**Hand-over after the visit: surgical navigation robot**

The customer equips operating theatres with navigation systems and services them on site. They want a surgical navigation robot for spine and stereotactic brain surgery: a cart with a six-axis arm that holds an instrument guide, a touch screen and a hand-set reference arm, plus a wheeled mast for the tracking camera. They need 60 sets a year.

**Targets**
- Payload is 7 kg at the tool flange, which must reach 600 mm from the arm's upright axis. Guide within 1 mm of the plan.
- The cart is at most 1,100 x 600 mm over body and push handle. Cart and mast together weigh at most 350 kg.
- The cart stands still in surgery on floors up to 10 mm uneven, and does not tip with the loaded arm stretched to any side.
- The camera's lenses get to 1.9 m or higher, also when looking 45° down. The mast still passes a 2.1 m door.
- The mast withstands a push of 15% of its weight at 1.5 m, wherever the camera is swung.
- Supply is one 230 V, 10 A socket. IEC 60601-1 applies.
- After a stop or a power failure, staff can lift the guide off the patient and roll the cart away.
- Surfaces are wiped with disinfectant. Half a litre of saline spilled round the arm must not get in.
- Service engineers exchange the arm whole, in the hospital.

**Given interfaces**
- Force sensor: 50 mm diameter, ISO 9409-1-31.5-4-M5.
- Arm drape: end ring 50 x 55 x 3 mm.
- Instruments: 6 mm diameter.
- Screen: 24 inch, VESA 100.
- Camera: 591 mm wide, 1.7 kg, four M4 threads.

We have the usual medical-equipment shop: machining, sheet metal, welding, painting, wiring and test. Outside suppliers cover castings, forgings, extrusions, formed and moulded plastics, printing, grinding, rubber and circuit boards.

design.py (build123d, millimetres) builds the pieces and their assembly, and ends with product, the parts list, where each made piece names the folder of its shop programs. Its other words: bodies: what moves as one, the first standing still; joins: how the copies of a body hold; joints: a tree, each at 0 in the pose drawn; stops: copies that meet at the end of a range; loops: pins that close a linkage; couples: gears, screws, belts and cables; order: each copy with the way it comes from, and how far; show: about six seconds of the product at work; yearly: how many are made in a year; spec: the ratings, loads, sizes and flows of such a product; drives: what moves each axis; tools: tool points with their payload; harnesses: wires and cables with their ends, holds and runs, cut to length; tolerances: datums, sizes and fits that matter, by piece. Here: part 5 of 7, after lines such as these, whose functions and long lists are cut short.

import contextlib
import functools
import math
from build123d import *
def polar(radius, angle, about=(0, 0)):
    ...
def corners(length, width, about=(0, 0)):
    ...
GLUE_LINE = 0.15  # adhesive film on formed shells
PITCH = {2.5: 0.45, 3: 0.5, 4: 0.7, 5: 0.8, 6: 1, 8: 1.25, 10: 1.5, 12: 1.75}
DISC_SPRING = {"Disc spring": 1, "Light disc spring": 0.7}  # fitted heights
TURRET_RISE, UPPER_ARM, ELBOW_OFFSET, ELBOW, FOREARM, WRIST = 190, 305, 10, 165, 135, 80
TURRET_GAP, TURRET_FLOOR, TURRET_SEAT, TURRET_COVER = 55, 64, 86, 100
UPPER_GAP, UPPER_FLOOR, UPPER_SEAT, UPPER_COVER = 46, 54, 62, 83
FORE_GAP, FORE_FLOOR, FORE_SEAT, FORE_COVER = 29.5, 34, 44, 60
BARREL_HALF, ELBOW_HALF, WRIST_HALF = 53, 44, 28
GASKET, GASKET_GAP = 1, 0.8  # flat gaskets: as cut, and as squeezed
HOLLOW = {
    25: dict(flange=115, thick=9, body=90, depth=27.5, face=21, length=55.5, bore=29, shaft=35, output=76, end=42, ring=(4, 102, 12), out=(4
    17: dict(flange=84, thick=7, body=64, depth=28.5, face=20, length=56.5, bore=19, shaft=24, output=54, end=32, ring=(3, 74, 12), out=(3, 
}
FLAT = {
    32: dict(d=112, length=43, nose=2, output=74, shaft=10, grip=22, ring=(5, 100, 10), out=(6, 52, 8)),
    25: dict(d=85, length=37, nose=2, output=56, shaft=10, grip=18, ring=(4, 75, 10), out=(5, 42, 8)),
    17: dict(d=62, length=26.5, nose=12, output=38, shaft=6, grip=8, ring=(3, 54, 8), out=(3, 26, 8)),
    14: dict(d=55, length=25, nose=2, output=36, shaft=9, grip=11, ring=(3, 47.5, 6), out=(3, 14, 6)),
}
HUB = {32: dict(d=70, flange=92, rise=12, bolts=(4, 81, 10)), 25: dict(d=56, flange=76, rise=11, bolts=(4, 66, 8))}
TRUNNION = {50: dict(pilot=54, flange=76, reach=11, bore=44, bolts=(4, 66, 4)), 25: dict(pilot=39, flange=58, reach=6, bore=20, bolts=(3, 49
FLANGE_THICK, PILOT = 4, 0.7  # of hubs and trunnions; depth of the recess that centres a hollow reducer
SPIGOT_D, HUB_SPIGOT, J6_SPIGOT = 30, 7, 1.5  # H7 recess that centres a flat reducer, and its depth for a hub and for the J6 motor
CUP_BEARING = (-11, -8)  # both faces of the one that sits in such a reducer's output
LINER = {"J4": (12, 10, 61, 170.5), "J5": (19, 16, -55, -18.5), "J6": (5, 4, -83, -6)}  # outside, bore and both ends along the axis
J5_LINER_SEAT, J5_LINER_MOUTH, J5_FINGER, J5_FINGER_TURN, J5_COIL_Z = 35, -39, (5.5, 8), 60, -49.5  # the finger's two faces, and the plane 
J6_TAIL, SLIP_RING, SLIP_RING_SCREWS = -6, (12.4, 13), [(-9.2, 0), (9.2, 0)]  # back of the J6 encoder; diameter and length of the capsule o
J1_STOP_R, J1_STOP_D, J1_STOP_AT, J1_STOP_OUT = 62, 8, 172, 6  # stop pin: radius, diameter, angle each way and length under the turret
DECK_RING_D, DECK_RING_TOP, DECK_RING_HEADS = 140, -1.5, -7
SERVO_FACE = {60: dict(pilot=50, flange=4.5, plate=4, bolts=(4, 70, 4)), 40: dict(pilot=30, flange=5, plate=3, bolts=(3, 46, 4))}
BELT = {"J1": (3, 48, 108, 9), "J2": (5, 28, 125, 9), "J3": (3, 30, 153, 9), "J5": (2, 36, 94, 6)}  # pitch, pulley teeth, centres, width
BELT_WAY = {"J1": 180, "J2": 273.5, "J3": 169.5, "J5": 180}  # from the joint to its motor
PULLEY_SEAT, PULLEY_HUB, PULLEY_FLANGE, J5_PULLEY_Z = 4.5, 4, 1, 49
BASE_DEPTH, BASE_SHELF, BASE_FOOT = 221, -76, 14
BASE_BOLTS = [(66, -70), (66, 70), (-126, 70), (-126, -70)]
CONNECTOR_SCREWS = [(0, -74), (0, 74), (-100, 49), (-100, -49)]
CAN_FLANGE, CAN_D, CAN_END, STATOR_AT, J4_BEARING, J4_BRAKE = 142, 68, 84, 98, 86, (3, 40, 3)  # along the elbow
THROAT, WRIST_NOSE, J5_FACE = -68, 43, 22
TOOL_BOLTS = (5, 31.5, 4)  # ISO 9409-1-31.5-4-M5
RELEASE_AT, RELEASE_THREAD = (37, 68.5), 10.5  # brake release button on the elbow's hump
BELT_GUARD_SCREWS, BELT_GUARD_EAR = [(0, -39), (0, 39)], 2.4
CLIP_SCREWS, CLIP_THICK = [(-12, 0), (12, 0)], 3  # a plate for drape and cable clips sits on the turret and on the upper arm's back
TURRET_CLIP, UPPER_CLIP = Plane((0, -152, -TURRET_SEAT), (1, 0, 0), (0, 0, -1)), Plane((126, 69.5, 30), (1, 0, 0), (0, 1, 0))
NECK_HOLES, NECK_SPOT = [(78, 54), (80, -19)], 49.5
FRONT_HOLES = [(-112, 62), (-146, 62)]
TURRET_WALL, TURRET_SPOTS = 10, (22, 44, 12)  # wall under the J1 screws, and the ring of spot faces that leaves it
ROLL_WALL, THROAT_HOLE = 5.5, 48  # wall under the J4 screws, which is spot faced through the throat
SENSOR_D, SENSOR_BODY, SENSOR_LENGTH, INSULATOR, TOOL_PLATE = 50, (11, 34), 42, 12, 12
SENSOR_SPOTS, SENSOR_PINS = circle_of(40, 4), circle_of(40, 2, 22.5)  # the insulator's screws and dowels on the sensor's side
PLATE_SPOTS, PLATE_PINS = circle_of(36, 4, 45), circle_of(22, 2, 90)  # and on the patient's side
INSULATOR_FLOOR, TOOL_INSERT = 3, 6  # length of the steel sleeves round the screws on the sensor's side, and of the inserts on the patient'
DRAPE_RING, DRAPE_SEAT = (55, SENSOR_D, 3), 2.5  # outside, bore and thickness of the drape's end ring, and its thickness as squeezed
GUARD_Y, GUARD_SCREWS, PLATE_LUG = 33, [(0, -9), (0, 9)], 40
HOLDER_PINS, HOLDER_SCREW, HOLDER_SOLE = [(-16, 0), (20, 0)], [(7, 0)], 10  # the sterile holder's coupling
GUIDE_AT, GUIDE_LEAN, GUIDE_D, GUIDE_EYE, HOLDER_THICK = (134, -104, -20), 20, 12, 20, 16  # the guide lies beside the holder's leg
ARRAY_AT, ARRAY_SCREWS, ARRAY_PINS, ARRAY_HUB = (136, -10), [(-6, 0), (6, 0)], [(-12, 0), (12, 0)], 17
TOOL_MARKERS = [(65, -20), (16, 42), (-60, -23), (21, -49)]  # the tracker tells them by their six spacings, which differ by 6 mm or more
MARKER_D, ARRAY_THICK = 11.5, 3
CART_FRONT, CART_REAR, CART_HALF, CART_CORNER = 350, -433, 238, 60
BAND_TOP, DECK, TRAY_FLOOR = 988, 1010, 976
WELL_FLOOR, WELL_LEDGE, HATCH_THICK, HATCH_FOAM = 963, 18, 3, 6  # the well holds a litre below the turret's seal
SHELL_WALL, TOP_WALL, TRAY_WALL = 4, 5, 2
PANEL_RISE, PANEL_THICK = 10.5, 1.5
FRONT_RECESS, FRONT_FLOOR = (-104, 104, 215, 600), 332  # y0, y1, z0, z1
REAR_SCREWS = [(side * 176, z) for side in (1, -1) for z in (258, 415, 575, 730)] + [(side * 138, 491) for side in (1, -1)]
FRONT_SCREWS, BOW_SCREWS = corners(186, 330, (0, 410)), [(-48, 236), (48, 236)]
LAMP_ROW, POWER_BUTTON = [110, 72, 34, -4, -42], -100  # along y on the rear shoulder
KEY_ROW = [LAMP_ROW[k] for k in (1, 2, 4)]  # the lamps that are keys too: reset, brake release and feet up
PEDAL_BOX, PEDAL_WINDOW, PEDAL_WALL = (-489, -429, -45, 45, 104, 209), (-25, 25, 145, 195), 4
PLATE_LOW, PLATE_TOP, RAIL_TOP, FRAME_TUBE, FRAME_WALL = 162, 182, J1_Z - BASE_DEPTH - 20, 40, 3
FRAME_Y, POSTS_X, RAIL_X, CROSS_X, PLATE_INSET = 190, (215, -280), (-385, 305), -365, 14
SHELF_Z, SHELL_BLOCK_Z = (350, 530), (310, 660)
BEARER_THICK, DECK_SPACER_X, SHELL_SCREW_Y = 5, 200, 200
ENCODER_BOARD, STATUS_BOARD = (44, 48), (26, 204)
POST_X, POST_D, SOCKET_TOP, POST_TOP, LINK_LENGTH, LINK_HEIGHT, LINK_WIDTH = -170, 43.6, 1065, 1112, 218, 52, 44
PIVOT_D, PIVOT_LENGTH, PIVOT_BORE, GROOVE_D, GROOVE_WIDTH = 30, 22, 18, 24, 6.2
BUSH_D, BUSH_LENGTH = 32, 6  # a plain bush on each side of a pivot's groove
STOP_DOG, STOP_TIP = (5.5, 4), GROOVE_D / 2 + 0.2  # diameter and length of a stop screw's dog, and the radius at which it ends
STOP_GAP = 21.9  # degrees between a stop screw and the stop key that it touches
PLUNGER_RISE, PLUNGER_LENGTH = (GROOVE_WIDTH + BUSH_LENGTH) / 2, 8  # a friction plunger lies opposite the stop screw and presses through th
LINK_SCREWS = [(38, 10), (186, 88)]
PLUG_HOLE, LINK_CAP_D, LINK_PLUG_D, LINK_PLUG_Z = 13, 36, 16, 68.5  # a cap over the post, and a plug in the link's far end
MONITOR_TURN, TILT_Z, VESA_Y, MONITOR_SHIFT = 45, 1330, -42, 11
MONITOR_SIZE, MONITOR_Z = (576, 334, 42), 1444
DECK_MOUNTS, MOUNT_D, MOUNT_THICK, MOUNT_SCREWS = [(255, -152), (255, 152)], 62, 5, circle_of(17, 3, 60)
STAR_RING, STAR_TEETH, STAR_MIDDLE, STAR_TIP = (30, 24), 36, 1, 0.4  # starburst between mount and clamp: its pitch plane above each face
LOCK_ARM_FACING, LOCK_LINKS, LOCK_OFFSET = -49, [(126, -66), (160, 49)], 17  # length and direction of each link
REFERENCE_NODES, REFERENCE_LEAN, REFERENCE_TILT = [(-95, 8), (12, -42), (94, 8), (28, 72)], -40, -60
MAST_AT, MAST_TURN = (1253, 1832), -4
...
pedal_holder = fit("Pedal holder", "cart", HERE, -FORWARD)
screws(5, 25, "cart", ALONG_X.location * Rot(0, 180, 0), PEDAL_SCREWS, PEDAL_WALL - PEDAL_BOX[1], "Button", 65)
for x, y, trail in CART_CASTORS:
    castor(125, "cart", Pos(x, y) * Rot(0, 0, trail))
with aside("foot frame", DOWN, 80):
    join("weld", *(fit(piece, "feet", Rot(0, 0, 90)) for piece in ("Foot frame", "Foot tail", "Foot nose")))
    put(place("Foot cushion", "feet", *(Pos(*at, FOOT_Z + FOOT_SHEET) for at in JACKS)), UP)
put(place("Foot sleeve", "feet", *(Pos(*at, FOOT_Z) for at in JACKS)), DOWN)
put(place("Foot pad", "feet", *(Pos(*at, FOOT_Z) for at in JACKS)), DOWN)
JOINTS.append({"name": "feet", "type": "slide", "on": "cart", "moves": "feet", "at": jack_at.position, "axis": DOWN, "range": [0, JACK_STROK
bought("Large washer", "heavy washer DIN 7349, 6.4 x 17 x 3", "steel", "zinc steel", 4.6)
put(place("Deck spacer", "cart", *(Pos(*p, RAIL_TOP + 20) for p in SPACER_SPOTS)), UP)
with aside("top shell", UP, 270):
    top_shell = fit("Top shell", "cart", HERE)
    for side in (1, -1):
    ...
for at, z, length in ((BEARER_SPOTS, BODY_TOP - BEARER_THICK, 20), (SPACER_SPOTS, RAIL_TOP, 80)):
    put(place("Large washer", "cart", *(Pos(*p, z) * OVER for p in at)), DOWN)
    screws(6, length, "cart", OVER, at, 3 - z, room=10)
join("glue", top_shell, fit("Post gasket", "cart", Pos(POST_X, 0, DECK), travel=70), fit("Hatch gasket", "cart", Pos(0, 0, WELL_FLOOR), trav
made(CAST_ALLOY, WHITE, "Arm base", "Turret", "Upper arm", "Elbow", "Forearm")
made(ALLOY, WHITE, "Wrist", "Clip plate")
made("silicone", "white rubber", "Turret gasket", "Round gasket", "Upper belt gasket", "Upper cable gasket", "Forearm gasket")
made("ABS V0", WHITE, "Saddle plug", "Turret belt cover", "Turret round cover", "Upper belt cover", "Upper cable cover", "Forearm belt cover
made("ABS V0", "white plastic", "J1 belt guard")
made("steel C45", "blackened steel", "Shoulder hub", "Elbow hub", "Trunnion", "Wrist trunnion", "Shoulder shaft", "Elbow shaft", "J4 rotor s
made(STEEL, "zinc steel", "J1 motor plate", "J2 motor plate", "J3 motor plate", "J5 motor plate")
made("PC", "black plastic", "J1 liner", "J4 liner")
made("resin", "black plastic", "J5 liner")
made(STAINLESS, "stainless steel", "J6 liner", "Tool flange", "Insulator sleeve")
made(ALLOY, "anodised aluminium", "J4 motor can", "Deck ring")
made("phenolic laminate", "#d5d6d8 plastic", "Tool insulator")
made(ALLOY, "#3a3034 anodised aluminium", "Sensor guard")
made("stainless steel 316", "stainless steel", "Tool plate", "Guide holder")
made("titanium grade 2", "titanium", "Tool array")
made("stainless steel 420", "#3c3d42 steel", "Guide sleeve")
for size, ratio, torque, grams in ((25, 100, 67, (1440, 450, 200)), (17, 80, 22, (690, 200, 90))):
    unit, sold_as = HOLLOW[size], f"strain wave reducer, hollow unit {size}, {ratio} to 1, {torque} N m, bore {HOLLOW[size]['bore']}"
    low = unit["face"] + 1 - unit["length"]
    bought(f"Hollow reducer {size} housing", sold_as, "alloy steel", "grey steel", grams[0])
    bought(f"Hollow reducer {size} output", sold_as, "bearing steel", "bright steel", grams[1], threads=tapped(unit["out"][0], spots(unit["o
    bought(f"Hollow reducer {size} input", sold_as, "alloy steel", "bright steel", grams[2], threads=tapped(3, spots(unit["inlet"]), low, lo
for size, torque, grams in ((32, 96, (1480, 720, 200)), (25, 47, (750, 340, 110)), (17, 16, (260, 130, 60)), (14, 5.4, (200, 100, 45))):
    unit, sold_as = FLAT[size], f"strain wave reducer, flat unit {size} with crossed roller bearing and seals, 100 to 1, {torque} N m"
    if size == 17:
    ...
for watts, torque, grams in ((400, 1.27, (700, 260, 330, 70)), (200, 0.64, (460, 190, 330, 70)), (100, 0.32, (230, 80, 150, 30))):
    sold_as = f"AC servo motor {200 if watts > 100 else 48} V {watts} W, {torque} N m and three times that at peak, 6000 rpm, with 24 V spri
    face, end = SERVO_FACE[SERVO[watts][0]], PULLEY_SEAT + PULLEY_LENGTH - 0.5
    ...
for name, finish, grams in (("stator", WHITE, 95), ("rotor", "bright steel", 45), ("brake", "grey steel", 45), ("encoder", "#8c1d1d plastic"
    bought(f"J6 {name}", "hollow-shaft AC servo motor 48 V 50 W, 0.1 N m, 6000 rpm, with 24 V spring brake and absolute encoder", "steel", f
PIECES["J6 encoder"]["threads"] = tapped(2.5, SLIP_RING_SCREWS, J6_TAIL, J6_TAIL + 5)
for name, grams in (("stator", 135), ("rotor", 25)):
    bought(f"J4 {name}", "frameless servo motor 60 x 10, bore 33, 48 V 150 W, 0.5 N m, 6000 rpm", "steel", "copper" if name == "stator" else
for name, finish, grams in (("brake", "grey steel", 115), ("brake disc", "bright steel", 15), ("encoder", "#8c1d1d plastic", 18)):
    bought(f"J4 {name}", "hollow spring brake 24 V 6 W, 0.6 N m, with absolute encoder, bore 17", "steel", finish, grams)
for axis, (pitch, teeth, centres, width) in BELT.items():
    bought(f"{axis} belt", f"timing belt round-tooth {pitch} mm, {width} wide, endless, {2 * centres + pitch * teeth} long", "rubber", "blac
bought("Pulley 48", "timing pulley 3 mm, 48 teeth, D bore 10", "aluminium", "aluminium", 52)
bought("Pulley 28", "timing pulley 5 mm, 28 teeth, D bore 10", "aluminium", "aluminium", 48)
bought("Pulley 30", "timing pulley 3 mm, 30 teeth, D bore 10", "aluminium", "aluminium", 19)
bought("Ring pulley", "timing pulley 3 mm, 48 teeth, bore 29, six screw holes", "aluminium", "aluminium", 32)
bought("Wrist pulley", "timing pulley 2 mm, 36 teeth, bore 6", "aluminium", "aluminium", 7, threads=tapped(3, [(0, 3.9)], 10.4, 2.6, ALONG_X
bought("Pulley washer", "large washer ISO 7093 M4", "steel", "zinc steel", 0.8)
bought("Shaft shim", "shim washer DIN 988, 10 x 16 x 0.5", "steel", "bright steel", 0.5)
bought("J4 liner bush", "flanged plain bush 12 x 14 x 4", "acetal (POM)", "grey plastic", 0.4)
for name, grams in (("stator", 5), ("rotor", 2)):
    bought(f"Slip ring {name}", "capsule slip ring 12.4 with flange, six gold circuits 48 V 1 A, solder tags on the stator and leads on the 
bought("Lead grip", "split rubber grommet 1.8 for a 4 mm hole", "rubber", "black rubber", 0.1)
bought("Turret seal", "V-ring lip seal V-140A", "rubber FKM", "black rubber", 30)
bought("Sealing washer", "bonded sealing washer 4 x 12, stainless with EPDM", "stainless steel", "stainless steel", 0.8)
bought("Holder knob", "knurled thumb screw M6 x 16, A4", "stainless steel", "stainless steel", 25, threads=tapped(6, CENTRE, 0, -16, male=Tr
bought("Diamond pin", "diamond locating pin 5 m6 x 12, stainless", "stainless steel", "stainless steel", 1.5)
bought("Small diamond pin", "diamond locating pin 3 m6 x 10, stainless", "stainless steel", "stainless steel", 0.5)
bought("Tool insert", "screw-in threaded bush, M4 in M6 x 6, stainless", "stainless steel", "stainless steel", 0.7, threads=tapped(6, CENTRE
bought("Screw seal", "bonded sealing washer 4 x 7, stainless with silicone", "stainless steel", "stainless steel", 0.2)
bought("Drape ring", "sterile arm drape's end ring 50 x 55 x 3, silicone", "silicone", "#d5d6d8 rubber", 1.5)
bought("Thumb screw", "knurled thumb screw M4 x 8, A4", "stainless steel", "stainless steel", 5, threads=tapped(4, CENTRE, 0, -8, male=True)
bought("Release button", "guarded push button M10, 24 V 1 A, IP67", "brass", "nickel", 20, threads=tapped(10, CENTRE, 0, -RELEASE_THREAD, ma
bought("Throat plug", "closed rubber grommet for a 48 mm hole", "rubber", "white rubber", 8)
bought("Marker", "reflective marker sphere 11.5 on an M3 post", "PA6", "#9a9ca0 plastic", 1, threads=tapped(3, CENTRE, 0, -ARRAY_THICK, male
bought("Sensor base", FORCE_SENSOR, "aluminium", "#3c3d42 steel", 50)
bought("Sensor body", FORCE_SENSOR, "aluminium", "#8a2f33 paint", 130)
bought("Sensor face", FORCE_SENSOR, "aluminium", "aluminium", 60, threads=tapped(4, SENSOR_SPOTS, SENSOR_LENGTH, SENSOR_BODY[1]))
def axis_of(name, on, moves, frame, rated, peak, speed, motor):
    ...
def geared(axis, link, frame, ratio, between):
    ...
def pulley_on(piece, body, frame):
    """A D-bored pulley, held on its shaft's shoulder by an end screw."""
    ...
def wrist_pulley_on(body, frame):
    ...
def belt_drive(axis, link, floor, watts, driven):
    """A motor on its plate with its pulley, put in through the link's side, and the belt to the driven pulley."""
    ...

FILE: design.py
def fork_joint(axis, size, name, fork, fork_at, floor, link, piece, link_at, entry, ring_screw):
    """A link goes into its fork with reducer and bearing in it; the shaft and hub close one side, the trunnion the other."""
    unit, tie, pin, across = FLAT[size], HUB[size], TRUNNION[50], way(fork_at)
    face, turn = Pos(0, 0, floor - tie["rise"]), Rot(0, 0, BELT_WAY[axis] + 180)
    with aside(link, entry, 220):
        casting = fit(piece, link, link_at)
        parts = place(f"Flat reducer {size} ring", link, link_at * face) + place(f"Flat reducer {size} output", fork, fork_at * face)
        ring, _, cam = put(parts + place(f"Wave generator {size}", f"{axis} input", fork_at * face * turn), across, 60)
        screws(unit["ring"][0], ring_screw, link, link_at * face, spots(unit["ring"]), ring_heads(size))
        _, outer = bearing(6810, fork, link, link_at * Pos(0, 0, pin["reach"] - floor), -across)
        join("press", outer, casting)
    spindle, shaft_at = f"{axis} input", fork_at * face * turn
    with aside(f"{axis} hub", across, 80):
        shaft = fit(f"{name} shaft", spindle, shaft_at)
        first, _ = bearing(6900, spindle, fork, shaft_at * Pos(0, 0, -HUB_SPIGOT), -across)
        fit(f"{name} hub", fork, fork_at * face, travel=60)
        second, _ = bearing(6900, spindle, fork, shaft_at * Pos(0, 0, tie["rise"] + FLANGE_THICK - 6), across)
        join("press", shaft, first, second)
        fit("Shaft shim", spindle, shaft_at * Pos(0, 0, -HUB_SPIGOT) * OVER, travel=45)
        fit("Shaft shim", spindle, shaft_at * Pos(0, 0, tie["rise"] + FLANGE_THICK))
    screws(unit["out"][0], 16, fork, fork_at * face, spots(unit["out"]), 9)
    screws(4, 12, fork, fork_at, spots(tie["bolts"]), floor + FLANGE_THICK)
    cam_end = shaft_at * OVER * Pos(0, 0, unit["length"] - 0.5)  # an end screw clamps the wave generator against the inner bearing
    fit("Pulley washer", spindle, cam_end, travel=110)
    screws(4, 8, spindle, cam_end, z=1, kind="Button", room=100)
    fit("Trunnion", fork, fork_at * Pos(0, 0, -floor), -across, 50)
    screws(4, 12, fork, fork_at * OVER, spots(pin["bolts"], 45), floor + FLANGE_THICK)
    geared(axis, fork, fork_at * OVER, 101, [cam, ring])
    return pulley_on(f"Pulley {BELT[axis][1]}", spindle, fork_at * Pos(0, 0, floor) * turn)


def hollow_reducer(size, axis, fixed, turning, frame):
    parts = place(f"Hollow reducer {size} housing", fixed, frame) + place(f"Hollow reducer {size} output", turning, frame)
    _, output, shaft = put(parts + place(f"Hollow reducer {size} input", f"{axis} input", frame), way(frame))
    geared(axis, fixed, frame, -100 if size == 25 else -80, [shaft, output])


# The arm is built, wired and calibrated on the bench
ORDER.append([])

# J1
J1_SEAT, J1_SHELF = BASE_AT * Pos(0, 0, -HOLLOW[25]["face"]), BASE_AT * Pos(0, 0, BASE_SHELF)
fit("Arm base", "cart", BASE_AT)
arm_tie("base", "cart", BASE_AT, 10, (0, 0, -90))
with aside("J1 reducer", UP, 80):
    hollow_reducer(25, "J1", "cart", "turret", J1_SEAT)
    j1_pulley = fit("Ring pulley", "J1 input", J1_SHELF * Pos(0, 0, PULLEY_SEAT), DOWN)
    screws(3, 16, "J1 input", J1_SHELF * OVER, spots(HOLLOW[25]["inlet"]), -PULLEY_SEAT - PULLEY_HUB)
j1_motor = belt_drive("J1", "cart", J1_SHELF, 400, j1_pulley)
GUARD_AT = J1_SHELF * Pos(*MOTOR_AT["J1"], SERVO_FACE[60]["plate"])
fit("J1 belt guard", "cart", GUARD_AT, travel=90)
screws(3, 6, "cart", GUARD_AT, BELT_GUARD_SCREWS, BELT_GUARD_EAR)
HATCH_AT = Pos(0, 0, J1_SEAT.position.Z)
fit("Deck hatch", "cart", HATCH_AT)
fit("Ring gasket", "cart", J1_SEAT * Pos(0, 0, HATCH_THICK))
deck_ring = fit("Deck ring", "cart", BASE_AT)
screws(4, 22, "cart", BASE_AT, spots(HOLLOW[25]["ring"]), DECK_RING_HEADS)
join("press", fit("Turret seal", "cart", BASE_AT * Pos(0, 0, -PILOT)), deck_ring)
PLATE_AT = BASE_AT * Pos(0, 0, -BASE_DEPTH)
ENCODER_AT, ARM_SOCKET_AT = PLATE_AT * Pos(ENCODER_BOARD_X, 0, 6), PLATE_AT * Pos(ARM_SOCKET_X, 0, -2)
with aside("connector plate", DOWN, 60):
    connector_plate = fit("Connector plate", "cart", PLATE_AT)
    join("press", connector_plate, *put(place("Board standoff", "cart", *(ENCODER_AT * Pos(*p, -8) for p in board_holes(ENCODER_BOARD))), DOWN))
    encoder_board = fit("Encoder board", "cart", ENCODER_AT)
    screws(3, 6, "cart", ENCODER_AT, board_holes(ENCODER_BOARD), 1.6)
    arm_socket = fit("Arm socket", "cart", ARM_SOCKET_AT, DOWN)
    put(place("Screw lock", "cart", *(ARM_SOCKET_AT * OVER * Pos(*p, 1) for p in D_SUB_SCREWS)), DOWN)
    lock_nuts(3, "cart", ARM_SOCKET_AT, D_SUB_SCREWS, 2)
    SOCKET_PLACES = {name: PLATE_AT * Pos(*at, -2) * OVER * Rot(0, 0, 90) for name, (at, _) in MOTOR_SOCKETS.items()}
    for name, at in SOCKET_PLACES.items():
        join("snap", fit(name, "cart", at), connector_plate)
    BAR_AT, HOLDER_AT = PLATE_AT * Pos(*EARTH_BAR_AT), PLATE_AT * Pos(*BATTERY_AT, -2) * OVER
    earth_bar = fit("Earth bar", "cart", BAR_AT)
    screws(4, 8, "cart", BAR_AT * OVER, EARTH_BAR_SCREWS, 2)
    battery_holder = fit("Battery holder", "cart", HOLDER_AT, travel=60)
    fit("Ring nut M22", "cart", HOLDER_AT * OVER * Pos(0, 0, 2), travel=60)
screws(4, 8, "cart", PLATE_AT * OVER, CONNECTOR_SCREWS, 2)

with aside("turret", UP, 150):
    turret = fit("Turret", "turret", TURRET_AT)
    arm_tie("turret", "turret", TURRET_AT, 10, (0, 0, 190))
    join("glue", fit("J1 liner", "turret", BASE_AT * Pos(0, 0, -77), DOWN), turret)
    dowels(J1_STOP_D, 16, "turret", turret, BASE_AT * OVER, [(J1_STOP_R, 0)], PILOT + J1_STOP_OUT - 16)  # meets the deck ring 2 degrees past the range
screws(4, 16, "turret", BASE_AT, spots(HOLLOW[25]["out"]), TURRET_WALL)
join("glue", fit("Saddle plug", "turret", TURRET_AT, UP, 200), turret)  # bedded in silicone
axis_of("J1", "cart", "turret", BASE_AT, 67, 157, 285, j1_motor)

# J2
j2_pulley = fork_joint("J2", 32, "Shoulder", "turret", TURRET_AT, TURRET_FLOOR, "upper arm", "Upper arm", UPPER_AT, UP, 30)
j2_motor = belt_drive("J2", "turret", TURRET_AT * Pos(0, 0, TURRET_FLOOR), 400, j2_pulley)
axis_of("J2", "turret", "upper arm", TURRET_AT * OVER, 96, 233, 250, j2_motor)

# J3
arm_tie("neck", "upper arm", UPPER_AT, 8.6)
arm_tie("upper arm", "upper arm", UPPER_AT, 8.6)
FORK_AT = UPPER_AT * Pos(UPPER_ARM, 0)
j3_pulley = fork_joint("J3", 25, "Elbow", "upper arm", FORK_AT, UPPER_FLOOR, "elbow", "Elbow", ELBOW_AT, way(UPPER_AT, 1, 0, 0), 25)
j3_motor = belt_drive("J3", "upper arm", UPPER_AT * Pos(0, 0, UPPER_FLOOR), 200, j3_pulley)
axis_of("J3", "upper arm", "elbow", FORK_AT * OVER, 47, 110, 300, j3_motor)
RELEASE_PLACE = ELBOW_AT * Pos(*RELEASE_AT) * ALONG_Y.location
release_button = fit("Release button", "elbow", RELEASE_PLACE)

# J4
arm_tie("elbow", "elbow", ELBOW_AT, 7, (21, -10, 0), (0, 0, -80))
arm_tie("elbow branch", "elbow", ELBOW_AT, 4, (-22, -31, 0), (0, 0, -80))
J4_AT = ELBOW_AT * J4_AXIS.location
J4_SEAT, AHEAD = J4_AT * Pos(0, 0, ELBOW - HOLLOW[17]["face"]) * Rot(0, 0, 15), way(J4_AT)
with aside("J4 drive", AHEAD, 130):
    hollow_reducer(17, "J4", "elbow", "forearm", J4_SEAT)
    with aside("J4 shaft", -AHEAD, 30):
        j4_shaft = fit("J4 rotor shaft", "J4 input", J4_AT)
        j4_rotor = fit("J4 rotor", "J4 input", J4_AT * Pos(0, 0, STATOR_AT - 0.5))
        join("glue", j4_rotor, j4_shaft)
    screws(3, 16, "J4 input", J4_AT * Rot(0, 0, 15) * OVER, spots(HOLLOW[17]["inlet"]), 1 - STATOR_AT)
    j4_rings = bearing(6803, "J4 input", "elbow", J4_AT * Pos(0, 0, J4_BEARING), -AHEAD)  # pressed home on the shaft before the can slides over it
    with aside("J4 can", -AHEAD, 100):
        j4_can = fit("J4 motor can", "elbow", J4_AT)
        j4_stator = fit("J4 stator", "elbow", J4_AT * Pos(0, 0, STATOR_AT), travel=70)
    join("glue", j4_stator, j4_can)
    join("press", j4_rings[0], j4_shaft)
    put(place("J4 brake", "elbow", J4_AT) + place("J4 brake disc", "J4 input", J4_AT) + place("J4 encoder", "elbow", J4_AT), -AHEAD)
    screws(3, 20, "elbow", J4_AT * OVER, spots(J4_BRAKE, -90), 14 - CAN_END)
    join("press", fit("J4 liner bush", "elbow", J4_AT * Pos(0, 0, J4_TAIL), -AHEAD), "J4 encoder-1")
screws(3, 16, "elbow", J4_SEAT, spots(HOLLOW[17]["ring"]), HOLLOW[17]["thick"])
with aside("forearm", AHEAD, 130):
    forearm = fit("Forearm", "forearm", FORE_AT)
    join("glue", fit("J4 liner", "forearm", J4_AT, -AHEAD), forearm)
screws(3, 10, "forearm", FORE_AT * ALONG_X.location, spots(HOLLOW[17]["out"], 15), ROLL_WALL - FOREARM)
join("snap", fit("Throat plug", "forearm", FORE_AT * Pos(THROAT - 0.3, 0) * ALONG_X.location), forearm)
axis_of("J4", "elbow", "forearm", J4_SEAT, 22, 43, 380, [j4_stator, j4_rotor])

# J5
arm_tie("forearm", "forearm", FORE_AT, 5.8)
ACROSS, J5_AT = way(FORE_AT), Pos(0, 0, J5_FACE) * OVER
wrist = fit("Wrist", "wrist", WRIST_AT, AHEAD, 100)
j5_unit = place("Flat reducer 17 ring", "forearm", FORE_AT * Rot(0, 0, 22.5) * J5_AT) + place("Flat reducer 17 output", "wrist", WRIST_AT * Rot(0, 0, 22.5) * J5_AT)
j5_unit += place("Wave generator 17", "J5 input", FORE_AT * J5_AT)
put(j5_unit + [place("Input bearing", body, FORE_AT * J5_AT * Pos(0, 0, z))[0] for body, z in (("forearm", -FLAT[17]["length"]), ("wrist", CUP_BEARING[0]))], ACROSS, 40)
screws(3, 12, "forearm", FORE_AT, spots(FLAT[17]["ring"], 22.5), J5_FACE - ring_heads(17))
screws(3, 8, "wrist", WRIST_AT * OVER, spots(FLAT[17]["out"], 22.5), 4 - J5_FACE, room=70)
J5_LINER_AT = WRIST_AT * Rot(0, 0, J5_FINGER_TURN)
j5_liner = fit("J5 liner", "wrist", J5_LINER_AT, -ACROSS, 45)
join("glue", j5_liner, wrist)
j5_rings = bearing(6805, "forearm", "wrist", WRIST_AT * Pos(0, 0, -WRIST_HALF), -ACROSS)
join("press", j5_rings[1], wrist)
fit("Wrist trunnion", "forearm", FORE_AT * Pos(0, 0, -FORE_FLOOR), -ACROSS)
screws(3, 8, "forearm", FORE_AT * OVER, spots(TRUNNION[25]["bolts"], 45), FORE_FLOOR + FLANGE_THICK)
tie_mount("J5 coil", j5_liner, J5_LINER_AT, (J5_FINGER[1], 0, J5_COIL_Z), (0, -1, 0), (1, 0, 0), 4, (0, 0, -30))
geared("J5", "forearm", FORE_AT * OVER, -100, j5_unit[:0:-1])
j5_motor = belt_drive("J5", "forearm", FORE_AT * Pos(0, 0, FORE_FLOOR), 100, wrist_pulley_on("J5 input", FORE_AT * Pos(0, 0, J5_PULLEY_Z)))
axis_of("J5", "forearm", "wrist", FORE_AT * OVER, 16, 37, 360, j5_motor)

# J6
J6_AT, TOOL_AT = WRIST_AT * ALONG_X.location, FLANGE_AT * ALONG_X.location
OUTWARD, J6_FACE, SLIP_RING_AT = way(J6_AT), Pos(0, 0, -FLANGE_LENGTH), J6_AT * Pos(0, 0, J6_TAIL)
j6_motor = place("J6 stator", "wrist", J6_AT) + place("J6 rotor", "J6 input", J6_AT)
with aside("J6 motor", OUTWARD, 70):
    j6_motor = put(j6_motor + place("J6 brake", "wrist", J6_AT * Pos(0, 0, 7)) + place("J6 encoder", "wrist", J6_AT), OUTWARD)
    slip_ring = put(place("Slip ring stator", "wrist", SLIP_RING_AT) + place("Slip ring rotor", "flange", SLIP_RING_AT), -OUTWARD)
    screws(2.5, 6, "wrist", SLIP_RING_AT * OVER, SLIP_RING_SCREWS, 2)
j6_unit = place("Flat reducer 14 ring", "wrist", J6_AT * Pos(0, 0, WRIST) * J6_FACE) + place("Flat reducer 14 output", "flange", TOOL_AT * J6_FACE)
j6_unit += place("Wave generator 14", "J6 input", J6_AT * Pos(0, 0, WRIST) * J6_FACE)
put(j6_unit + place("J6 input bearing", "flange", TOOL_AT * J6_FACE * Pos(0, 0, CUP_BEARING[0])), OUTWARD)
screws(3, 20, "wrist", J6_AT * Pos(0, 0, WRIST) * J6_FACE, spots(FLAT[14]["ring"]), ring_heads(14))
with aside("flange", OUTWARD, 100):
    tool_flange = fit("Tool flange", "flange", TOOL_AT)
    j6_liner = fit("J6 liner", "flange", TOOL_AT, -OUTWARD)
    join("glue", j6_liner, tool_flange)
    dowels(5, 10, "flange", tool_flange, TOOL_AT, FLANGE_DOWEL, -5)
screws(3, 8, "flange", TOOL_AT, spots(FLAT[14]["out"]), -6)
lead_grip = fit("Lead grip", "flange", TOOL_AT * Pos(0, 0, LINER["J6"][3]))
join("press", j6_liner, lead_grip, slip_ring[1])
geared("J6", "wrist", J6_AT, -100, j6_unit[:0:-1])
axis_of("J6", "wrist", "flange", TOOL_AT, 5.4, 19, 360, j6_motor)

# Tool
put([name for piece in ("Sensor base", "Sensor body", "Sensor face") for name in place(piece, "flange", TOOL_AT)], OUTWARD)
screws(5, 16, "flange", TOOL_AT, spots(TOOL_BOLTS, 45), SENSOR_BODY[0])
INSULATOR_AT, TOOL_PLATE_AT = TOOL_AT * Pos(0, 0, SENSOR_LENGTH), TOOL_AT * Pos(0, 0, PLATE_BACK)
with aside("insulator", OUTWARD, 30):
    insulator = fit("Tool insulator", "flange", INSULATOR_AT)
    pin_pair(insulator, INSULATOR_AT * OVER, [(x, -y) for x, y in SENSOR_PINS], -5)
    pin_pair(insulator, TOOL_PLATE_AT, PLATE_PINS, -5)
    put(place("Insulator sleeve", "flange", *(INSULATOR_AT * Pos(*p) for p in SENSOR_SPOTS)), OUTWARD)
    put(place("Tool insert", "flange", *(TOOL_PLATE_AT * Pos(*p, -TOOL_INSERT) for p in PLATE_SPOTS)), OUTWARD)  # flush, so that the adapter is clamped on steel
screws(4, 10, "flange", INSULATOR_AT, SENSOR_SPOTS, INSULATOR_FLOOR + 1, "Button")

# Covers
for piece, gasket, link, frame, cover, side in (
    ("Turret belt cover", "Turret gasket", "turret", TURRET_AT, TALL_COVER, 1),
    ("Upper belt cover", "Upper belt gasket", "upper arm", UPPER_AT, UPPER_BELT, 1),
    ("Upper cable cover", "Upper cable gasket", "upper arm", UPPER_AT, UPPER_SIDE, -1),
    ("Forearm belt cover", "Forearm gasket", "forearm", FORE_AT, FORE_SIDE, 1),
    ("Forearm cable cover", "Forearm gasket", "forearm", FORE_AT, FORE_SIDE, -1),
):
    fit(gasket, link, frame * Pos(0, 0, side * cover["seat"] - GASKET * (side < 0)), way(frame) * side)
    fit(piece, link, frame, way(frame) * side)
    screws(cover["thread"], 10, link, frame if side > 0 else frame * OVER, [(x, side * y) for x, y in cover["screws"]], cover["seat"] + cover["under"])
for piece in ("Round gasket", "Turret round cover"):
    fit(piece, "turret", TURRET_AT * OVER * Pos(0, 0, TURRET_SEAT))
screws(3, 10, "turret", TURRET_AT * OVER, ROUND_COVER["screws"], TURRET_SEAT + 4)
for link, frame in (("turret", TURRET_AT * TURRET_CLIP.location), ("upper arm", UPPER_AT * UPPER_CLIP.location)):
    fit("Clip plate", link, frame)
    screws(4, 8, link, frame, CLIP_SCREWS, CLIP_THICK, "Button")
screws(4, 8, "turret", TURRET_AT * ALONG_X.location, FRONT_HOLES, 55, "Button")
screws(4, 6, "upper arm", UPPER_AT, NECK_HOLES, NECK_SPOT, "Button")

# The whole arm is lowered through the well, and bolted from below on the arm plate's bare seat
bring("arm", UP, 120, [FORWARD * -52, UP * 200])
screws(10, 35, "cart", PLATE_AT * OVER, BASE_BOLTS, 20, room=45, then=[Vector(0, 350, 0)])
put(place("Sealing washer", "cart", *(HATCH_AT * Pos(*p, HATCH_THICK) for p in HATCH_SCREWS)), UP, 60)
screws(4, 16, "cart", HATCH_AT, HATCH_SCREWS, HATCH_THICK + 1.5, "Button", 50)

# The arm is draped for each case, and the sterilised adapter shuts the drape's end
fit("Drape ring", "flange", TOOL_PLATE_AT * Pos(0, 0, -DRAPE_SEAT))
with aside("tool plate", OUTWARD, 80):
    tool_plate = fit("Tool plate", "flange", TOOL_PLATE_AT)
    dowels(5, 12, "flange", tool_plate, TOOL_PLATE_AT, HOLDER_PINS[:1], TOOL_PLATE - 6)
    join("press", tool_plate, fit("Diamond pin", "flange", TOOL_PLATE_AT * Pos(*HOLDER_PINS[1], TOOL_PLATE - 6)))
    put(place("Sensor guard", "flange", *(TOOL_PLATE_AT * Pos(side * GUARD_Y, 0) for side in (1, -1))), -OUTWARD)
    screws(4, 12, "flange", TOOL_PLATE_AT, GUARD_SPOTS, 5, "Stainless")
    fit("Thumb screw", "flange", TOOL_PLATE_AT * Pos(0, PLATE_LUG, TOOL_PLATE / 2) * ALONG_Y.location)
put(place("Screw seal", "flange", *(TOOL_PLATE_AT * Pos(*p, 5) for p in PLATE_SPOTS)), OUTWARD)
screws(4, 12, "flange", TOOL_PLATE_AT, PLATE_SPOTS, 6, "Stainless")

# The sterile tool goes on by hand
GUIDE, ARRAY = FLANGE_AT * GUIDE_AXIS.location, FLANGE_AT * ARRAY_FACE.location
with aside("sterile tool", OUTWARD, 40):
    holder = fit("Guide holder", "flange", FLANGE_AT)
    dowels(3, 10, "flange", holder, ARRAY, ARRAY_PINS, ARRAY_THICK - 10)
    fit("Tool array", "flange", ARRAY)
    screws(3, 8, "flange", ARRAY, ARRAY_SCREWS, ARRAY_THICK, "Stainless")
    put(place("Marker", "flange", *(ARRAY * Pos(*p, ARRAY_THICK) for p in TOOL_MARKERS)), way(ARRAY))
put(place("Holder knob", "flange", TOOL_AT * Pos(*HOLDER_SCREW[0], HOLDER_FOOT + HOLDER_SOLE)), OUTWARD, 20.5, [way(FLANGE_AT) * 80])
fit("Guide sleeve", "flange", GUIDE, travel=300)
fit("Thumb screw", "flange", GUIDE * Pos(-GUIDE_D / 2 - 7.99, 0, -GUIDE_EYE / 2) * Rot(0, -90, 0))


# ---------------------------------------------------------------- monitor and reference arm: pieces and order

made(STAINLESS, "polished stainless steel", "Monitor post", "Deck mount", "Rod clamp", "Bent rod")
made(ALLOY, WHITE, "Monitor link", "Swivel head")
made("ABS", WHITE, "Link cover")
made("acetal (POM)", "grey plastic", "Plunger bush")
made("acetal (POM)", "black plastic", "Link cap")
made(STEEL, WHITE, "Tilt cheek", "VESA plate")
made("titanium grade 2", "titanium", "Reference frame")
MONITOR = "medical touch monitor 24 inch, projected capacitive for gloved hands, 24 V 35 W, video and touch over USB-C, VESA 100"
bought("Monitor", MONITOR, "ABS", "black plastic", 4600, threads=tapped(4, corners(100, 100), 0, 9))
bought("Screen", MONITOR, "glass", "#08080a paint", 900)
bought("Thrust washer", "plain thrust washer 30 x 43 x 1", "acetal (POM)", "black plastic", 1)
bought("Friction washer", "friction washer 8 x 22 x 1", "phenolic laminate", "black plastic", 0.5)
bought("Disc spring", "disc spring washer DIN 2093 A, 16 x 8.2 x 0.9, 1010 N", "spring steel", "blackened steel", 1)
bought("Light disc spring", "disc spring washer DIN 2093 B, 16 x 8.2 x 0.6, 410 N", "spring steel", "blackened steel", 0.7)
bought("Post knob", "clamping knob M6 x 9", "steel", "black plastic", 12, threads=tapped(6, CENTRE, 0, -9, male=True))
bought("Link plug", "blanking plug for a 13 mm hole", "PA6", "black plastic", 1)

bought("Long tee screw", "tee screw M8 x 35", "stainless steel", "stainless steel", 46, threads=tapped(8, CENTRE, 0, -35, male=True))
bought("Tee screw", "tee screw M8 x 16", "stainless steel", "stainless steel", 40, threads=tapped(8, CENTRE, 0, -16, male=True))
LOCK_ARM = "articulated arm with central lock and two ball ends M6"
bought("Ball stud", LOCK_ARM, "stainless steel", "stainless steel", 11, threads=tapped(6, CENTRE, 13, 19, male=True))
bought("Inner lock link", LOCK_ARM, "stainless steel", "#4a4b50 steel", 110)
bought("Outer lock link", LOCK_ARM, "stainless steel", "#4a4b50 steel", 125)
bought("Lock knob", LOCK_ARM, "steel", "black plastic", 50)
bought("Pivot bush", "plain bush 30 x 32 x 6, dry running, bore E10 once pressed in", "acetal (POM)", "grey plastic", 0.8)
PLUNGER = "short spring plunger M6 x 8 with acetal pad, 30 N"
bought("Plunger body", PLUNGER, "stainless steel", "stainless steel", 1, threads=tapped(6, CENTRE, PLUNGER_LENGTH, 1.2, male=True))
bought("Plunger pad", PLUNGER, "acetal (POM)", "white plastic", 0.1)
bought("Stop key", "parallel key DIN6885 A 4 x 4 x 16, steel C45", "steel C45", "bright steel", 1.9)
for length, grams in ((10, 2.4), (12, 3)):
    bought(f"Stop screw {length}", f"dog point set screw DIN 915, M8 x {length}, 45H", "alloy steel", "zinc steel", grams, threads=tapped(8, CENTRE, length, STOP_DOG[1], male=True))


def stops(joint, *pairs):
    ends = next(j["range"] for j in JOINTS if j["name"] == joint)
    STOPS.extend({"joint": joint, "at": end, "between": pair} for end, pair in zip(ends, pairs))


def pivot(piece, body, frame, joint, z, travel=90):
    """A grooved pivot with its stop keys pressed in, and the frame in its groove that points at the stop screw."""
    with aside(piece.lower(), UP, travel):
        shaft = fit(piece, body, frame)
        keys = [fit("Stop key", body, frame * floor.location) for floor in keyways(joint, z)]
    join("press", shaft, *keys)
    return shaft, keys, frame * Pos(0, 0, z) * Rot(0, 0, SWING[joint][1])


def bushed(piece, body, frame, *grooves):
    """A piece with two bushes pressed into each of its pivot bores. A groove is its middle, the way to the bore's mouth and the way to the stop screw."""
    housing = fit(piece, body, frame)
    for middle, out, across in grooves:
        for side in (-out.Z, out.Z):
            at = Plane(middle, across, UP).offset(side * PLUNGER_RISE - BUSH_LENGTH / 2).location
            join("press", housing, fit("Plunger bush" if side > 0 else "Pivot bush", body, at, out))
    return housing


def swivel(joint, on, shaft, keys, frame, length=12):
    """The stop screw, friction plunger and joint of a pivot. The overhung weight presses the pivot on its bushes, which adds to the pad's drag."""
    turns, (first, posed, last) = shaft in BODIES[joint], SWING[joint]
    housing, at = on if turns else joint, frame * Pos(0, 0, PLUNGER_RISE) * Rot(0, 0, 180) * ALONG_X.offset((PIVOT_D - 0.06) / 2).location
    stop = fit(f"Stop screw {length}", housing, frame * ALONG_X.offset(STOP_TIP).location)  # run in, backed off a sixth of a turn and locked with thread locker
    _, pad = put([place(piece, housing, at)[0] for piece in ("Plunger body", "Plunger pad")], way(at))
    hinge(joint, on, joint, frame * OVER if turns else frame, range=[first + STOP_GAP - posed, last - STOP_GAP - posed], holds_by=[pad, shaft])
    stops(joint, [stop, keys[0]], [stop, keys[-1]])


def disc_springs(count, body, frame, spring="Disc spring"):
    """Nested disc springs, and their height. At a friction washer each gives 2.8 N m, or 1.1 N m if it is a light one."""
    for k in range(count):
        fit(spring, body, frame * Pos(0, 0, k * DISC_SPRING[spring]))
    return count * DISC_SPRING[spring]


def sprung_screw(count, body, frame, spring="Disc spring"):
    screws(8, 16, body, frame, z=disc_springs(count, body, frame, spring), kind="Button")


# Monitor
POST_AT, HEAD_AT = Pos(POST_X, 0) * Rot(0, 0, 90 - SWING["monitor link"][1]), Pos(POST_X - LINK_LENGTH, 0) * Rot(0, 0, MONITOR_TURN)
LINK_AT, TILT_AT = Pos(POST_X, 0, POST_TOP + 1) * Rot(0, 0, 180), HEAD_AT * Pos(0, 0, TILT_Z) * Rot(90, 0, 0)
MONITOR_AT = TILT_AT * Pos(MONITOR_SHIFT, MONITOR_Z - TILT_Z, -VESA_Y)
post = pivot("Monitor post", "cart", POST_AT, "monitor link", POST_TOP + 12)
screws(6, 6, "cart", Pos(POST_X, 0) * ALONG_X.location, SOCKET_SCREWS[:1], POST_D / 2 + 6, "Set")
fit("Post knob", "cart", Pos(POST_X + POST_D / 2 + 9, *SOCKET_SCREWS[1]) * ALONG_X.location)
fit("Thrust washer", "cart", POST_AT * Pos(0, 0, POST_TOP))
with aside("monitor link", UP, 30):
    monitor_link = bushed("Monitor link", "monitor link", LINK_AT, (post[2].position, DOWN, way(LINK_AT, 0, -1, 0)), (point(HEAD_AT, z=HEAD_FOOT - 12), UP, way(LINK_AT, 0, -1, 0)))
swivel("monitor link", "cart", *post, length=10)
fit("Thrust washer", "monitor link", HEAD_AT * Pos(0, 0, HEAD_FOOT - 1))
swivel_head = pivot("Swivel head", "monitor head", HEAD_AT, "monitor head", HEAD_FOOT - 12)
swivel("monitor head", "monitor link", *swivel_head, length=10)
TILT_SIDES = [TILT_AT * Rot(0, side * 90, 0) for side in (1, -1)]
tilt_washers = [fit("Friction washer", "monitor head", side * Pos(0, 0, 20)) for side in TILT_SIDES]
with aside("tilt bracket", UP, 80):
    vesa_plate = fit("VESA plate", "monitor", TILT_AT * Pos(0, 0, -VESA_Y - 3))
    tilt_cheeks = put(place("Tilt cheek", "monitor", *(TILT_SIDES[1] * Pos(0, 0, z) for z in (-24, 21))), -way(TILT_AT))
    join("weld", vesa_plate, *tilt_cheeks)
for side in TILT_SIDES:
    sprung_screw(3, "monitor head", side * Pos(0, 0, 24))
hinge("monitor tilt", "monitor head", "monitor", TILT_SIDES[0], range=[-40.6, 17.9], holds_by=[tilt_washers[0], tilt_cheeks[0]])
stops("monitor tilt", [tilt_cheeks[0], swivel_head[0]], [vesa_plate, swivel_head[0]])
monitor, _ = put(place("Monitor", "monitor", MONITOR_AT) + place("Screen", "monitor", MONITOR_AT), way(MONITOR_AT))
screws(4, 10, "monitor", MONITOR_AT * OVER, corners(100, 100), 3)
tie_mount("link", monitor_link, LINK_AT, (110, 8, 48), (1, 0, 0.31), (0, -1, 0), 5.5)
fit("Link cover", "monitor link", LINK_AT * SIDE.offset(LINK_END - PANEL_THICK).location)
screws(3, 6, "monitor link", LINK_AT * SIDE.location, LINK_SCREWS, LINK_END, "Button")
join("press", monitor_link, fit("Link cap", "monitor link", LINK_AT * Pos(0, 0, LINK_HEIGHT)),
     fit("Link plug", "monitor link", LINK_AT * Pos(LINK_LENGTH + LINK_END + 0.5, 0, LINK_PLUG_Z) * ALONG_X.location))

# Reference arm
for at in DECK_MOUNTS:
    join("glue", top_shell, fit("Mount gasket", "cart", Pos(*at, DECK)))
    fit("Deck mount", "cart", Pos(*at, MOUNT_SEAT))
    screws(3, 8, "cart", Pos(*at, MOUNT_SEAT), MOUNT_SCREWS, MOUNT_THICK - 2, "Button")
ROD_AT, SPARE_MOUNT = (Pos(*at, MOUNT_SEAT + MOUNT_THICK + rise) for at, rise in zip(DECK_MOUNTS, (2 * STAR_MIDDLE, 0)))
FIRST_BALL = ROD_AT * ROD_END.offset(13).location * OVER
LOCK_HUB = Pos(FIRST_BALL.position) * Rot(0, 0, LOCK_ARM_FACING + 90) * Rot(90, 0, 0) * Pos(*polar(*LOCK_LINKS[0]))
SECOND_BALL = LOCK_HUB * Pos(*polar(*LOCK_LINKS[1]), LOCK_OFFSET) * Rot(0, 0, REFERENCE_LEAN) * Rot(REFERENCE_TILT, 0, 0)
with aside("reference rod", UP, 30):
    rod_clamp = fit("Rod clamp", "reference rod", ROD_AT)
    join("weld", fit("Bent rod", "reference rod", ROD_AT, FORWARD), rod_clamp)
tee_screw = fit("Long tee screw", "reference screw", ROD_AT * Pos(0, 0, 2 * ROD_Z) * Rot(0, 0, 45), travel=40)
fit("Tee screw", "cart", SPARE_MOUNT * Rot(0, 0, 45))
lock = place("Ball stud", "reference rod", FIRST_BALL) + place("Inner lock link", "inner link", LOCK_HUB * Rot(0, 0, LOCK_LINKS[0][1] + 180))
lock += place("Outer lock link", "outer link", LOCK_HUB * Pos(0, 0, LOCK_OFFSET) * Rot(0, 0, LOCK_LINKS[1][1])) + place("Ball stud", "reference", SECOND_BALL)
lock = put(lock + place("Lock knob", "inner link", LOCK_HUB), -way(FIRST_BALL), 10)
fit("Reference frame", "reference", SECOND_BALL * Pos(0, 0, 13), travel=10)
# One turn of the tee screw lets the clamp lift out of the starburst, to be set in steps of 10 degrees
hinge("reference screw", "cart", "reference screw", ROD_AT, type="screw", pitch=PITCH[8], range=[0, 3000], comes_out=True)
# These four have no stops of their own: their ranges end short of where the arm would meet the cart or itself
hinge("reference swivel", "cart", "reference rod", ROD_AT, type="turn-slide", range={"slide": [0, PITCH[8]], "turn": [-130, 25]},
      after={"reference screw": 360, "reference swivel.slide": PITCH[8]}, holds_by=[tee_screw, rod_clamp])
hinge("reference root", "reference rod", "inner link", FIRST_BALL * OVER, type="ball", range={"tilt": [-18, 18], "lean": [-18, 18], "turn": [-30, 120]}, holds_by=lock[:2])
hinge("reference knee", "inner link", "outer link", LOCK_HUB, range=[-150, 55], holds_by=[lock[4], lock[2]])
hinge("reference tip", "outer link", "reference", SECOND_BALL, type="ball", range={"tilt": [-22, 22], "lean": [-22, 22], "turn": [-180, 180]}, holds_by=lock[2:4])

# Shells: the sides are screwed on from the cart's two ends, where the end shells then hide the screws
for piece, side in (("Right shell", -1), ("Left shell", 1)):
    out = Vector(0, side, 0)
    with aside(piece.lower(), out, 60):
        shell = fit(piece, "cart", HERE)
        blocks = [Pos(x - math.copysign(FRAME_TUBE / 2 + 10, x), side * SHELL_SCREW_Y, z) * Rot(-90 * side, 0, 0) for x in POSTS_X for z in SHELL_BLOCK_Z]
        panel_at = Pos(0, side * (CART_HALF + PANEL_RISE + GLUE_LINE) + PANEL_THICK * (side > 0)) * SIDE.location
        join("glue", shell, *put(place("Shell block", "cart", *blocks), -out), *put(place("Wide panel", "cart", panel_at) + place("Narrow panel", "cart", panel_at), out))
    for x in POSTS_X:
        screws(5, 55, "cart", Plane((x, side * SHELL_SCREW_Y, 0), UP, (x, 0, 0)).location, [(z, 0) for z in SHELL_BLOCK_Z], FRAME_TUBE / 2, room=130)
fit("Front shell", "cart", HERE, FORWARD, 80)
screws(4, 8, "cart", ALONG_X.location, FRONT_SCREWS, FRONT_FLOOR, "Button")
SLOPE_AT = REAR_SLOPE.location
STATUS_AT = SLOPE_AT * Pos(0, STATUS_Y, -SHELL_WALL - 9.6)
with aside("rear shell", -FORWARD, 120):
    rear_shell = fit("Rear shell", "cart", HERE)
    join("glue", rear_shell, *(fit("Lit key" if y in KEY_ROW else "Light pipe", "cart", SLOPE_AT * Pos(0, y)) for y in LAMP_ROW))
    power_button = through_panel("Power button", SLOPE_AT * Pos(0, POWER_BUTTON), SHELL_WALL)
    join("glue", rear_shell, *put(place("Board boss", "cart", *(STATUS_AT * Pos(*p, 1.6) for p in STATUS_HOLES)), -way(SLOPE_AT)))
    status_board = fit("Status board", "cart", STATUS_AT, -way(SLOPE_AT))
    screws(3, 8, "cart", STATUS_AT * Rot(0, 180, 0), STATUS_HOLES)
screws(4, 12, "cart", on_rear((0, 0)), REAR_SCREWS, REAR_PANEL_X - 1 - CART_REAR, "Button")
join("rests", fit("Pedal", "cart", Pos(sum(PEDAL_BOX[:2]) / 2, 0, PEDAL_BOX[4] + PEDAL_WALL), travel=110), pedal_holder)

# ---------------------------------------------------------------- mast: pieces and order

made(CAST_ALLOY, GREY, "Mast base", "Mast leg")
made(STEEL, GREY, "Mast ballast")
made("ABS", GREY, "Mast cover", "Column ring")
made("ABS", "white plastic", "Cover post")
made(ALLOY, WHITE, "Column", "Column foot", "Pole", "Cross bar", "Push bar", "Handle cheek", "Boom swivel", "Boom head", "Pan knuckle", "Camera bracket", "Camera grip")
made("aluminium 5052-H32", WHITE, "Boom", "Boom link")
made(ALLOY, BLUE, "Collar")
made(STAINLESS, "polished stainless steel", "Cable hook", "Pole spigot", "Pan pin")
made("acetal (POM)", "white plastic", "Boom spacer", "Spring spacer", "Barrel cap")
made("resin", BLACK, "Head cap")
CAMERA = "stereo infrared tracking camera 591 wide, power over Ethernet 48 V 20 W"
bought("Camera", CAMERA, "ABS", WHITE, 1640, threads=tapped(4, CAMERA_FOOT, BRACKET_HALF - CAMERA_AT[2], BRACKET_HALF - CAMERA_AT[2] + 9, ALONG_Y))
bought("Camera window", CAMERA, "acrylic", "black plastic", 15)
bought("Lens rim", CAMERA, "acrylic", "black plastic", 0.7)
bought("Camera face", CAMERA, "ABS", GREY, 30)
GAS_SPRING = "gas spring with eyes 8/18, stroke 80, length 245, 350 N"
bought("Gas spring tube", GAS_SPRING, "steel", "black paint", 98)
bought("Gas spring rod", GAS_SPRING, "steel", "chrome", 68)
bought("Pivot screw", "shoulder screw with button head, shoulder 8 x 8.3, thread M6", "stainless steel", "stainless steel", 8, threads=tapped(6, CENTRE, -8.3, -16, male=True))
bought("Grommet", "rubber grommet 9 for a 12 mm hole", "rubber", "black rubber", 0.6)
bought("Mast switch", "push switch 22, 24 V 1 A, with leads", "PA6", "#d2232a plastic", 18, threads=fine(22, -14))
bought("Pole knob", "clamping knob M8 x 22", "stainless steel", "stainless steel", 60, threads=tapped(8, CENTRE, 0, -22, male=True))

PIECES["Dowel 5x30"], PIECES["Washer M8"] = {"bought": "ISO2338 5x30"}, {"bought": "ISO7089 M8"}

STAND = Pos(*MAST_AT) * Rot(0, 0, MAST_TURN)
CROSSWISE, COVER_AT = STAND * ALONG_X.location, STAND * Pos(0, 0, GLUE_LINE)
fit("Mast base", "cart", STAND)
for leg_at, trail in zip(LEG_PLACES, (205, 105)):
    fit("Mast leg", "cart", STAND * leg_at)
    screws(8, 60, "cart", STAND * leg_at, LEG_SCREWS, LEG_THICK)
    castor(100, "cart", STAND * leg_at * Pos(LEG_LENGTH, 0, -MAST_DECK) * Rot(0, 0, trail))
for at in FRONT_FEET:
    castor(75, "cart", STAND * Pos(*at) * Rot(0, 0, 270))
with aside("column", UP, 60):
    column = fit("Column", "cart", STAND)
    join("weld", column, fit("Column foot", "cart", STAND * Pos(0, 0, MAST_DECK), DOWN), fit("Cross bar", "cart", CROSSWISE * Pos(*HANDLE_BARS[0]), travel=190))
    with aside("mast cover", DOWN, 90):
        mast_cover = fit("Mast cover", "cart", COVER_AT)
        join("glue", mast_cover, *put(place("Cover post", "cart", *(STAND * Pos(*at, MAST_DECK) for at in COVER_POSTS)), DOWN, 70))
        join("glue", mast_cover, fit("Column ring", "cart", COVER_AT * Pos(0, 0, MAST_COVER_TOP)))
        mast_switch, mast_port = (through_panel(piece, COVER_AT * Pos(*at, MAST_COVER_TOP), 3) for piece, at in (("Mast switch", MAST_SWITCH), ("Network socket", MAST_PORT)))
        tie_mount("entry", mast_cover, COVER_AT, (0, 70, MAST_COVER_TOP - 3), (0, -1, 0), DOWN, 4.8)
    ENTRY_AT = STAND * Pos(0, COLUMN_D / 2, CABLE_ENTRY) * ALONG_Y.location
    join("snap", *put(place("Grommet", "cart", ENTRY_AT), way(ENTRY_AT), 7.5, [DOWN * 70]), column)
screws(8, 50, "cart", STAND * OVER, spots(COLUMN_BOLTS, 45), -MAST_LOW)
screws(5, 45, "cart", STAND * Rot(0, 180, 0), COVER_POSTS, -MAST_LOW)
for layer in (1, 2, 3):
    fit("Mast ballast", "cart", STAND * Pos(0, 0, MAST_LOW - 20 * layer), DOWN)
screws(8, 80, "cart", STAND * Rot(0, 180, 0), MAST_BALLAST_BOLTS, 60 - MAST_LOW)

# Handle, collar and pole
for side in (-1, 1):
    if side > 0:
        fit("Push bar", "cart", CROSSWISE * Pos(*HANDLE_BARS[1]))
    cheek = fit("Handle cheek", "cart", CROSSWISE * Pos(0, 0, side * HANDLE_HALF - CHEEK_THICK * (side < 0)), way(CROSSWISE) * side)
    bar_end = CROSSWISE * Pos(*HANDLE_BARS[0]) * (HERE if side > 0 else OVER)
    join("press", cheek, *put(place("Dowel 5x30", "cart", *(bar_end * Pos(*p, HANDLE_HALF + CHEEK_THICK - 30) for p in HANDLE_PINS)), way(bar_end), 40))
for side in (-1, 1):
    screws(6, 30, "cart", CROSSWISE if side > 0 else CROSSWISE * OVER, [(y, side * z) for y, z in HANDLE_BARS], HANDLE_HALF + CHEEK_THICK, "Button")
join("glue", fit("Collar", "cart", STAND, travel=60), column)
fit("Cable hook", "cart", STAND, -way(CROSSWISE))
screws(8, 16, "cart", CROSSWISE * OVER, [(0, -CLAMP_Z)], COLUMN_D / 2 + 2, "Button")
pole = fit("Pole", "cart", STAND * Pos(0, 0, POLE_LOW), travel=180)
screws(4, 6, "cart", CROSSWISE, [(0, POLE_SCREW_Z)], POLE_D / 2, "Button")
fit("Pole knob", "cart", CROSSWISE * Pos(0, CLAMP_Z, POLE_FOOT / 2 + 22))
SPIGOT_AT = Pos(*MAST_AT) * Rot(0, 0, BOOM_TURN - 90 - SWING["boom swivel"][1])
spigot = pivot("Pole spigot", "cart", SPIGOT_AT, "boom swivel", SPIGOT_TOP + 11)
join("glue", spigot[0], pole)
fit("Thrust washer", "cart", SPIGOT_AT * Pos(0, 0, SPIGOT_TOP - 1))

# Boom: a parallelogram that a gas spring carries to within 5 N m; four friction washers hold 6.8 N m, and 26 N at the grip moves it
SWIVEL_AT = Pos(*MAST_AT, BOOM_PIVOT) * Rot(0, 0, BOOM_TURN) * Rot(90, 0, 0)
BOOM_HEAD_AT, SPRING_TOP, SPRING_FOOT = SWIVEL_AT * Pos(*polar(BOOM_LENGTH, BOOM_LIFT)), SWIVEL_AT * Pos(*polar(SPRING_AT, BOOM_LIFT)), SWIVEL_AT * Pos(*LOWER_PIVOT)
LIFTED = Plane((0, 0, 0), (0, 0, 1), polar(1, BOOM_LIFT + 90)).location
SPRING_LEAN = Plane((0, 0, 0), Vector(LOWER_PIVOT) - Vector(polar(SPRING_AT, BOOM_LIFT))).location  # rod down


def pair_of(piece, body, frame, z, direction=None):
    """Two like pieces, one on each side of a pivot."""
    return [fit(piece, body, frame * turn * Pos(0, 0, z), direction) for turn in (HERE, OVER)]


def through_bolt(body, frame, half, length, springs=0):
    screws(8, length, body, frame * OVER, z=half, kind="Button")
    lock_nuts(8, body, frame, z=half + disc_springs(springs, body, frame * Pos(0, 0, half), "Light disc spring"))


with aside("boom swivel", UP, 30):
    boom_swivel = bushed("Boom swivel", "boom swivel", SWIVEL_AT, (spigot[2].position, DOWN, way(SWIVEL_AT)))
swivel("boom swivel", "cart", *spigot)
put(place("Gas spring tube", "spring tube", SPRING_TOP * SPRING_LEAN) + place("Gas spring rod", "spring rod", SPRING_FOOT * SPRING_LEAN * Pos(-GAS_SPRING_L, 0)), UP, 60)
for z in (5.5, 10.5):
    pair_of("Boom spacer", "boom link", SPRING_FOOT, z, way(SWIVEL_AT, 1, 0, 0))
lift_washers = pair_of("Friction washer", "boom link", SPRING_FOOT, BLOCK_HALF)
boom_link = fit("Boom link", "boom link", SPRING_FOOT * LIFTED, way(SWIVEL_AT, 1, 0, 0), 70)
through_bolt("boom link", SPRING_FOOT, 28, 70, 2)
with aside("boom head", way(SWIVEL_AT * LIFTED, 0, 1, 0), 70):
    boom_head = bushed("Boom head", "boom head", BOOM_HEAD_AT, (point(BOOM_HEAD_AT, PAN_X, HEAD_LOW + 11), DOWN, way(BOOM_HEAD_AT)))
    pair_of("Friction washer", "boom link", BOOM_HEAD_AT * Pos(*LOWER_PIVOT), BLOCK_HALF)
for turn in (HERE, OVER):
    sprung_screw(1, "boom head", BOOM_HEAD_AT * Pos(*LOWER_PIVOT) * turn * Pos(0, 0, 28), "Light disc spring")
for pivot_at in (SWIVEL_AT, BOOM_HEAD_AT):
    pair_of("Boom spacer", "boom", pivot_at, BLOCK_HALF + 0.1)
pair_of("Spring spacer", "boom", SPRING_TOP, 5)
BOOM_AT = SWIVEL_AT * LIFTED
with aside("boom", way(BOOM_AT), 60):
    boom = fit("Boom", "boom", BOOM_AT)
    for name, y in (("boom foot", 90), ("boom tip", BOOM_LENGTH - 90)):
        tie_mount(name, boom, BOOM_AT, (0, y, 17), (0, 1, 0), DOWN, 4.8)
pair_of("Pivot screw", "boom swivel", SWIVEL_AT, 32.3)
pair_of("Pivot screw", "boom head", BOOM_HEAD_AT, 32.3)
through_bolt("boom", SPRING_TOP, 32, 75)
hinge("boom lift", "boom swivel", "boom link", SPRING_FOOT, range=[-46.1, 11.5], holds_by=[lift_washers[0], boom_swivel])
stops("boom lift", [boom_link, boom_swivel], [boom_link, boom_head])
hinge("boom", "boom swivel", "boom", SWIVEL_AT)
hinge("boom head", "boom", "boom head", BOOM_HEAD_AT)
hinge("spring rod", "boom link", "spring rod", SPRING_FOOT)
hinge("spring tube", "spring rod", "spring tube", SPRING_TOP * SPRING_LEAN * ALONG_X.offset(125).location, type="slide")
LOOPS = [{"between": bodies, "at": at.position, "axis": way(at)} for bodies, at in ((["boom link", "boom head"], BOOM_HEAD_AT * Pos(*LOWER_PIVOT)), (["spring tube", "boom"], SPRING_TOP))]

# Camera head
PAN_AT = Pos(point(BOOM_HEAD_AT, PAN_X, PAN_FLOOR)) * Rot(0, 0, CAMERA_TURN)
BARREL_AT = PAN_AT * Pos(0, 0, HEAD_LOW - PAN_FLOOR - BARREL_DROP)
KNUCKLE_AT, CAMERA_PLACE = BARREL_AT * ALONG_X.location, BARREL_AT * Pos(*CAMERA_AT) * Rot(90, 0, 0)
swivel("camera pan", "boom head", *pivot("Pan pin", "camera pan", PAN_AT, "camera pan", -11, 130))
knuckle = fit("Pan knuckle", "camera pan", KNUCKLE_AT, DOWN, 20)
screws(5, 14, "camera pan", KNUCKLE_AT, [(0, BARREL_DROP - 9)], BLOCK_HALF - 0.8, "Button", 5)
tilt_washer = fit("Friction washer", "camera", KNUCKLE_AT * OVER * Pos(0, 0, BLOCK_HALF))
with aside("camera bracket", -way(KNUCKLE_AT), 20):
    camera_bracket = fit("Camera bracket", "camera", BARREL_AT)
    tilt_pin = fit("Dowel 5x10", "camera", KNUCKLE_AT * Pos(0, -TILT_PIN, -BLOCK_HALF - 7))
    join("press", tilt_pin, camera_bracket)
    fit("Camera grip", "camera", BARREL_AT * Pos(GRIP_X, 0, -BRACKET_HALF), DOWN)
    screws(6, 50, "camera", BARREL_AT, [(GRIP_X, 0)], BRACKET_HALF)
fit("Washer M8", "camera", KNUCKLE_AT * Pos(0, 0, BLOCK_HALF - 12))
disc_springs(2, "camera", KNUCKLE_AT * Pos(0, 0, BLOCK_HALF - 10.4))
screws(8, 55, "camera", KNUCKLE_AT, z=BLOCK_HALF - 8.4, room=10)
join("press", fit("Barrel cap", "camera pan", KNUCKLE_AT * Pos(0, 0, BLOCK_HALF)), knuckle)
hinge("camera tilt", "camera pan", "camera", KNUCKLE_AT, range=CAMERA_TILT, holds_by=[tilt_washer, knuckle])
stops("camera tilt", [tilt_pin, knuckle], [tilt_pin, knuckle])
camera = place("Camera", "camera", CAMERA_PLACE) + place("Camera face", "camera", CAMERA_PLACE * Pos(0, 0, CAMERA_DEPTH))

camera += place("Lens rim", "camera", *(CAMERA_PLACE * Pos(*at, CAMERA_DEPTH + 1.5) for at in CAMERA_LENSES))
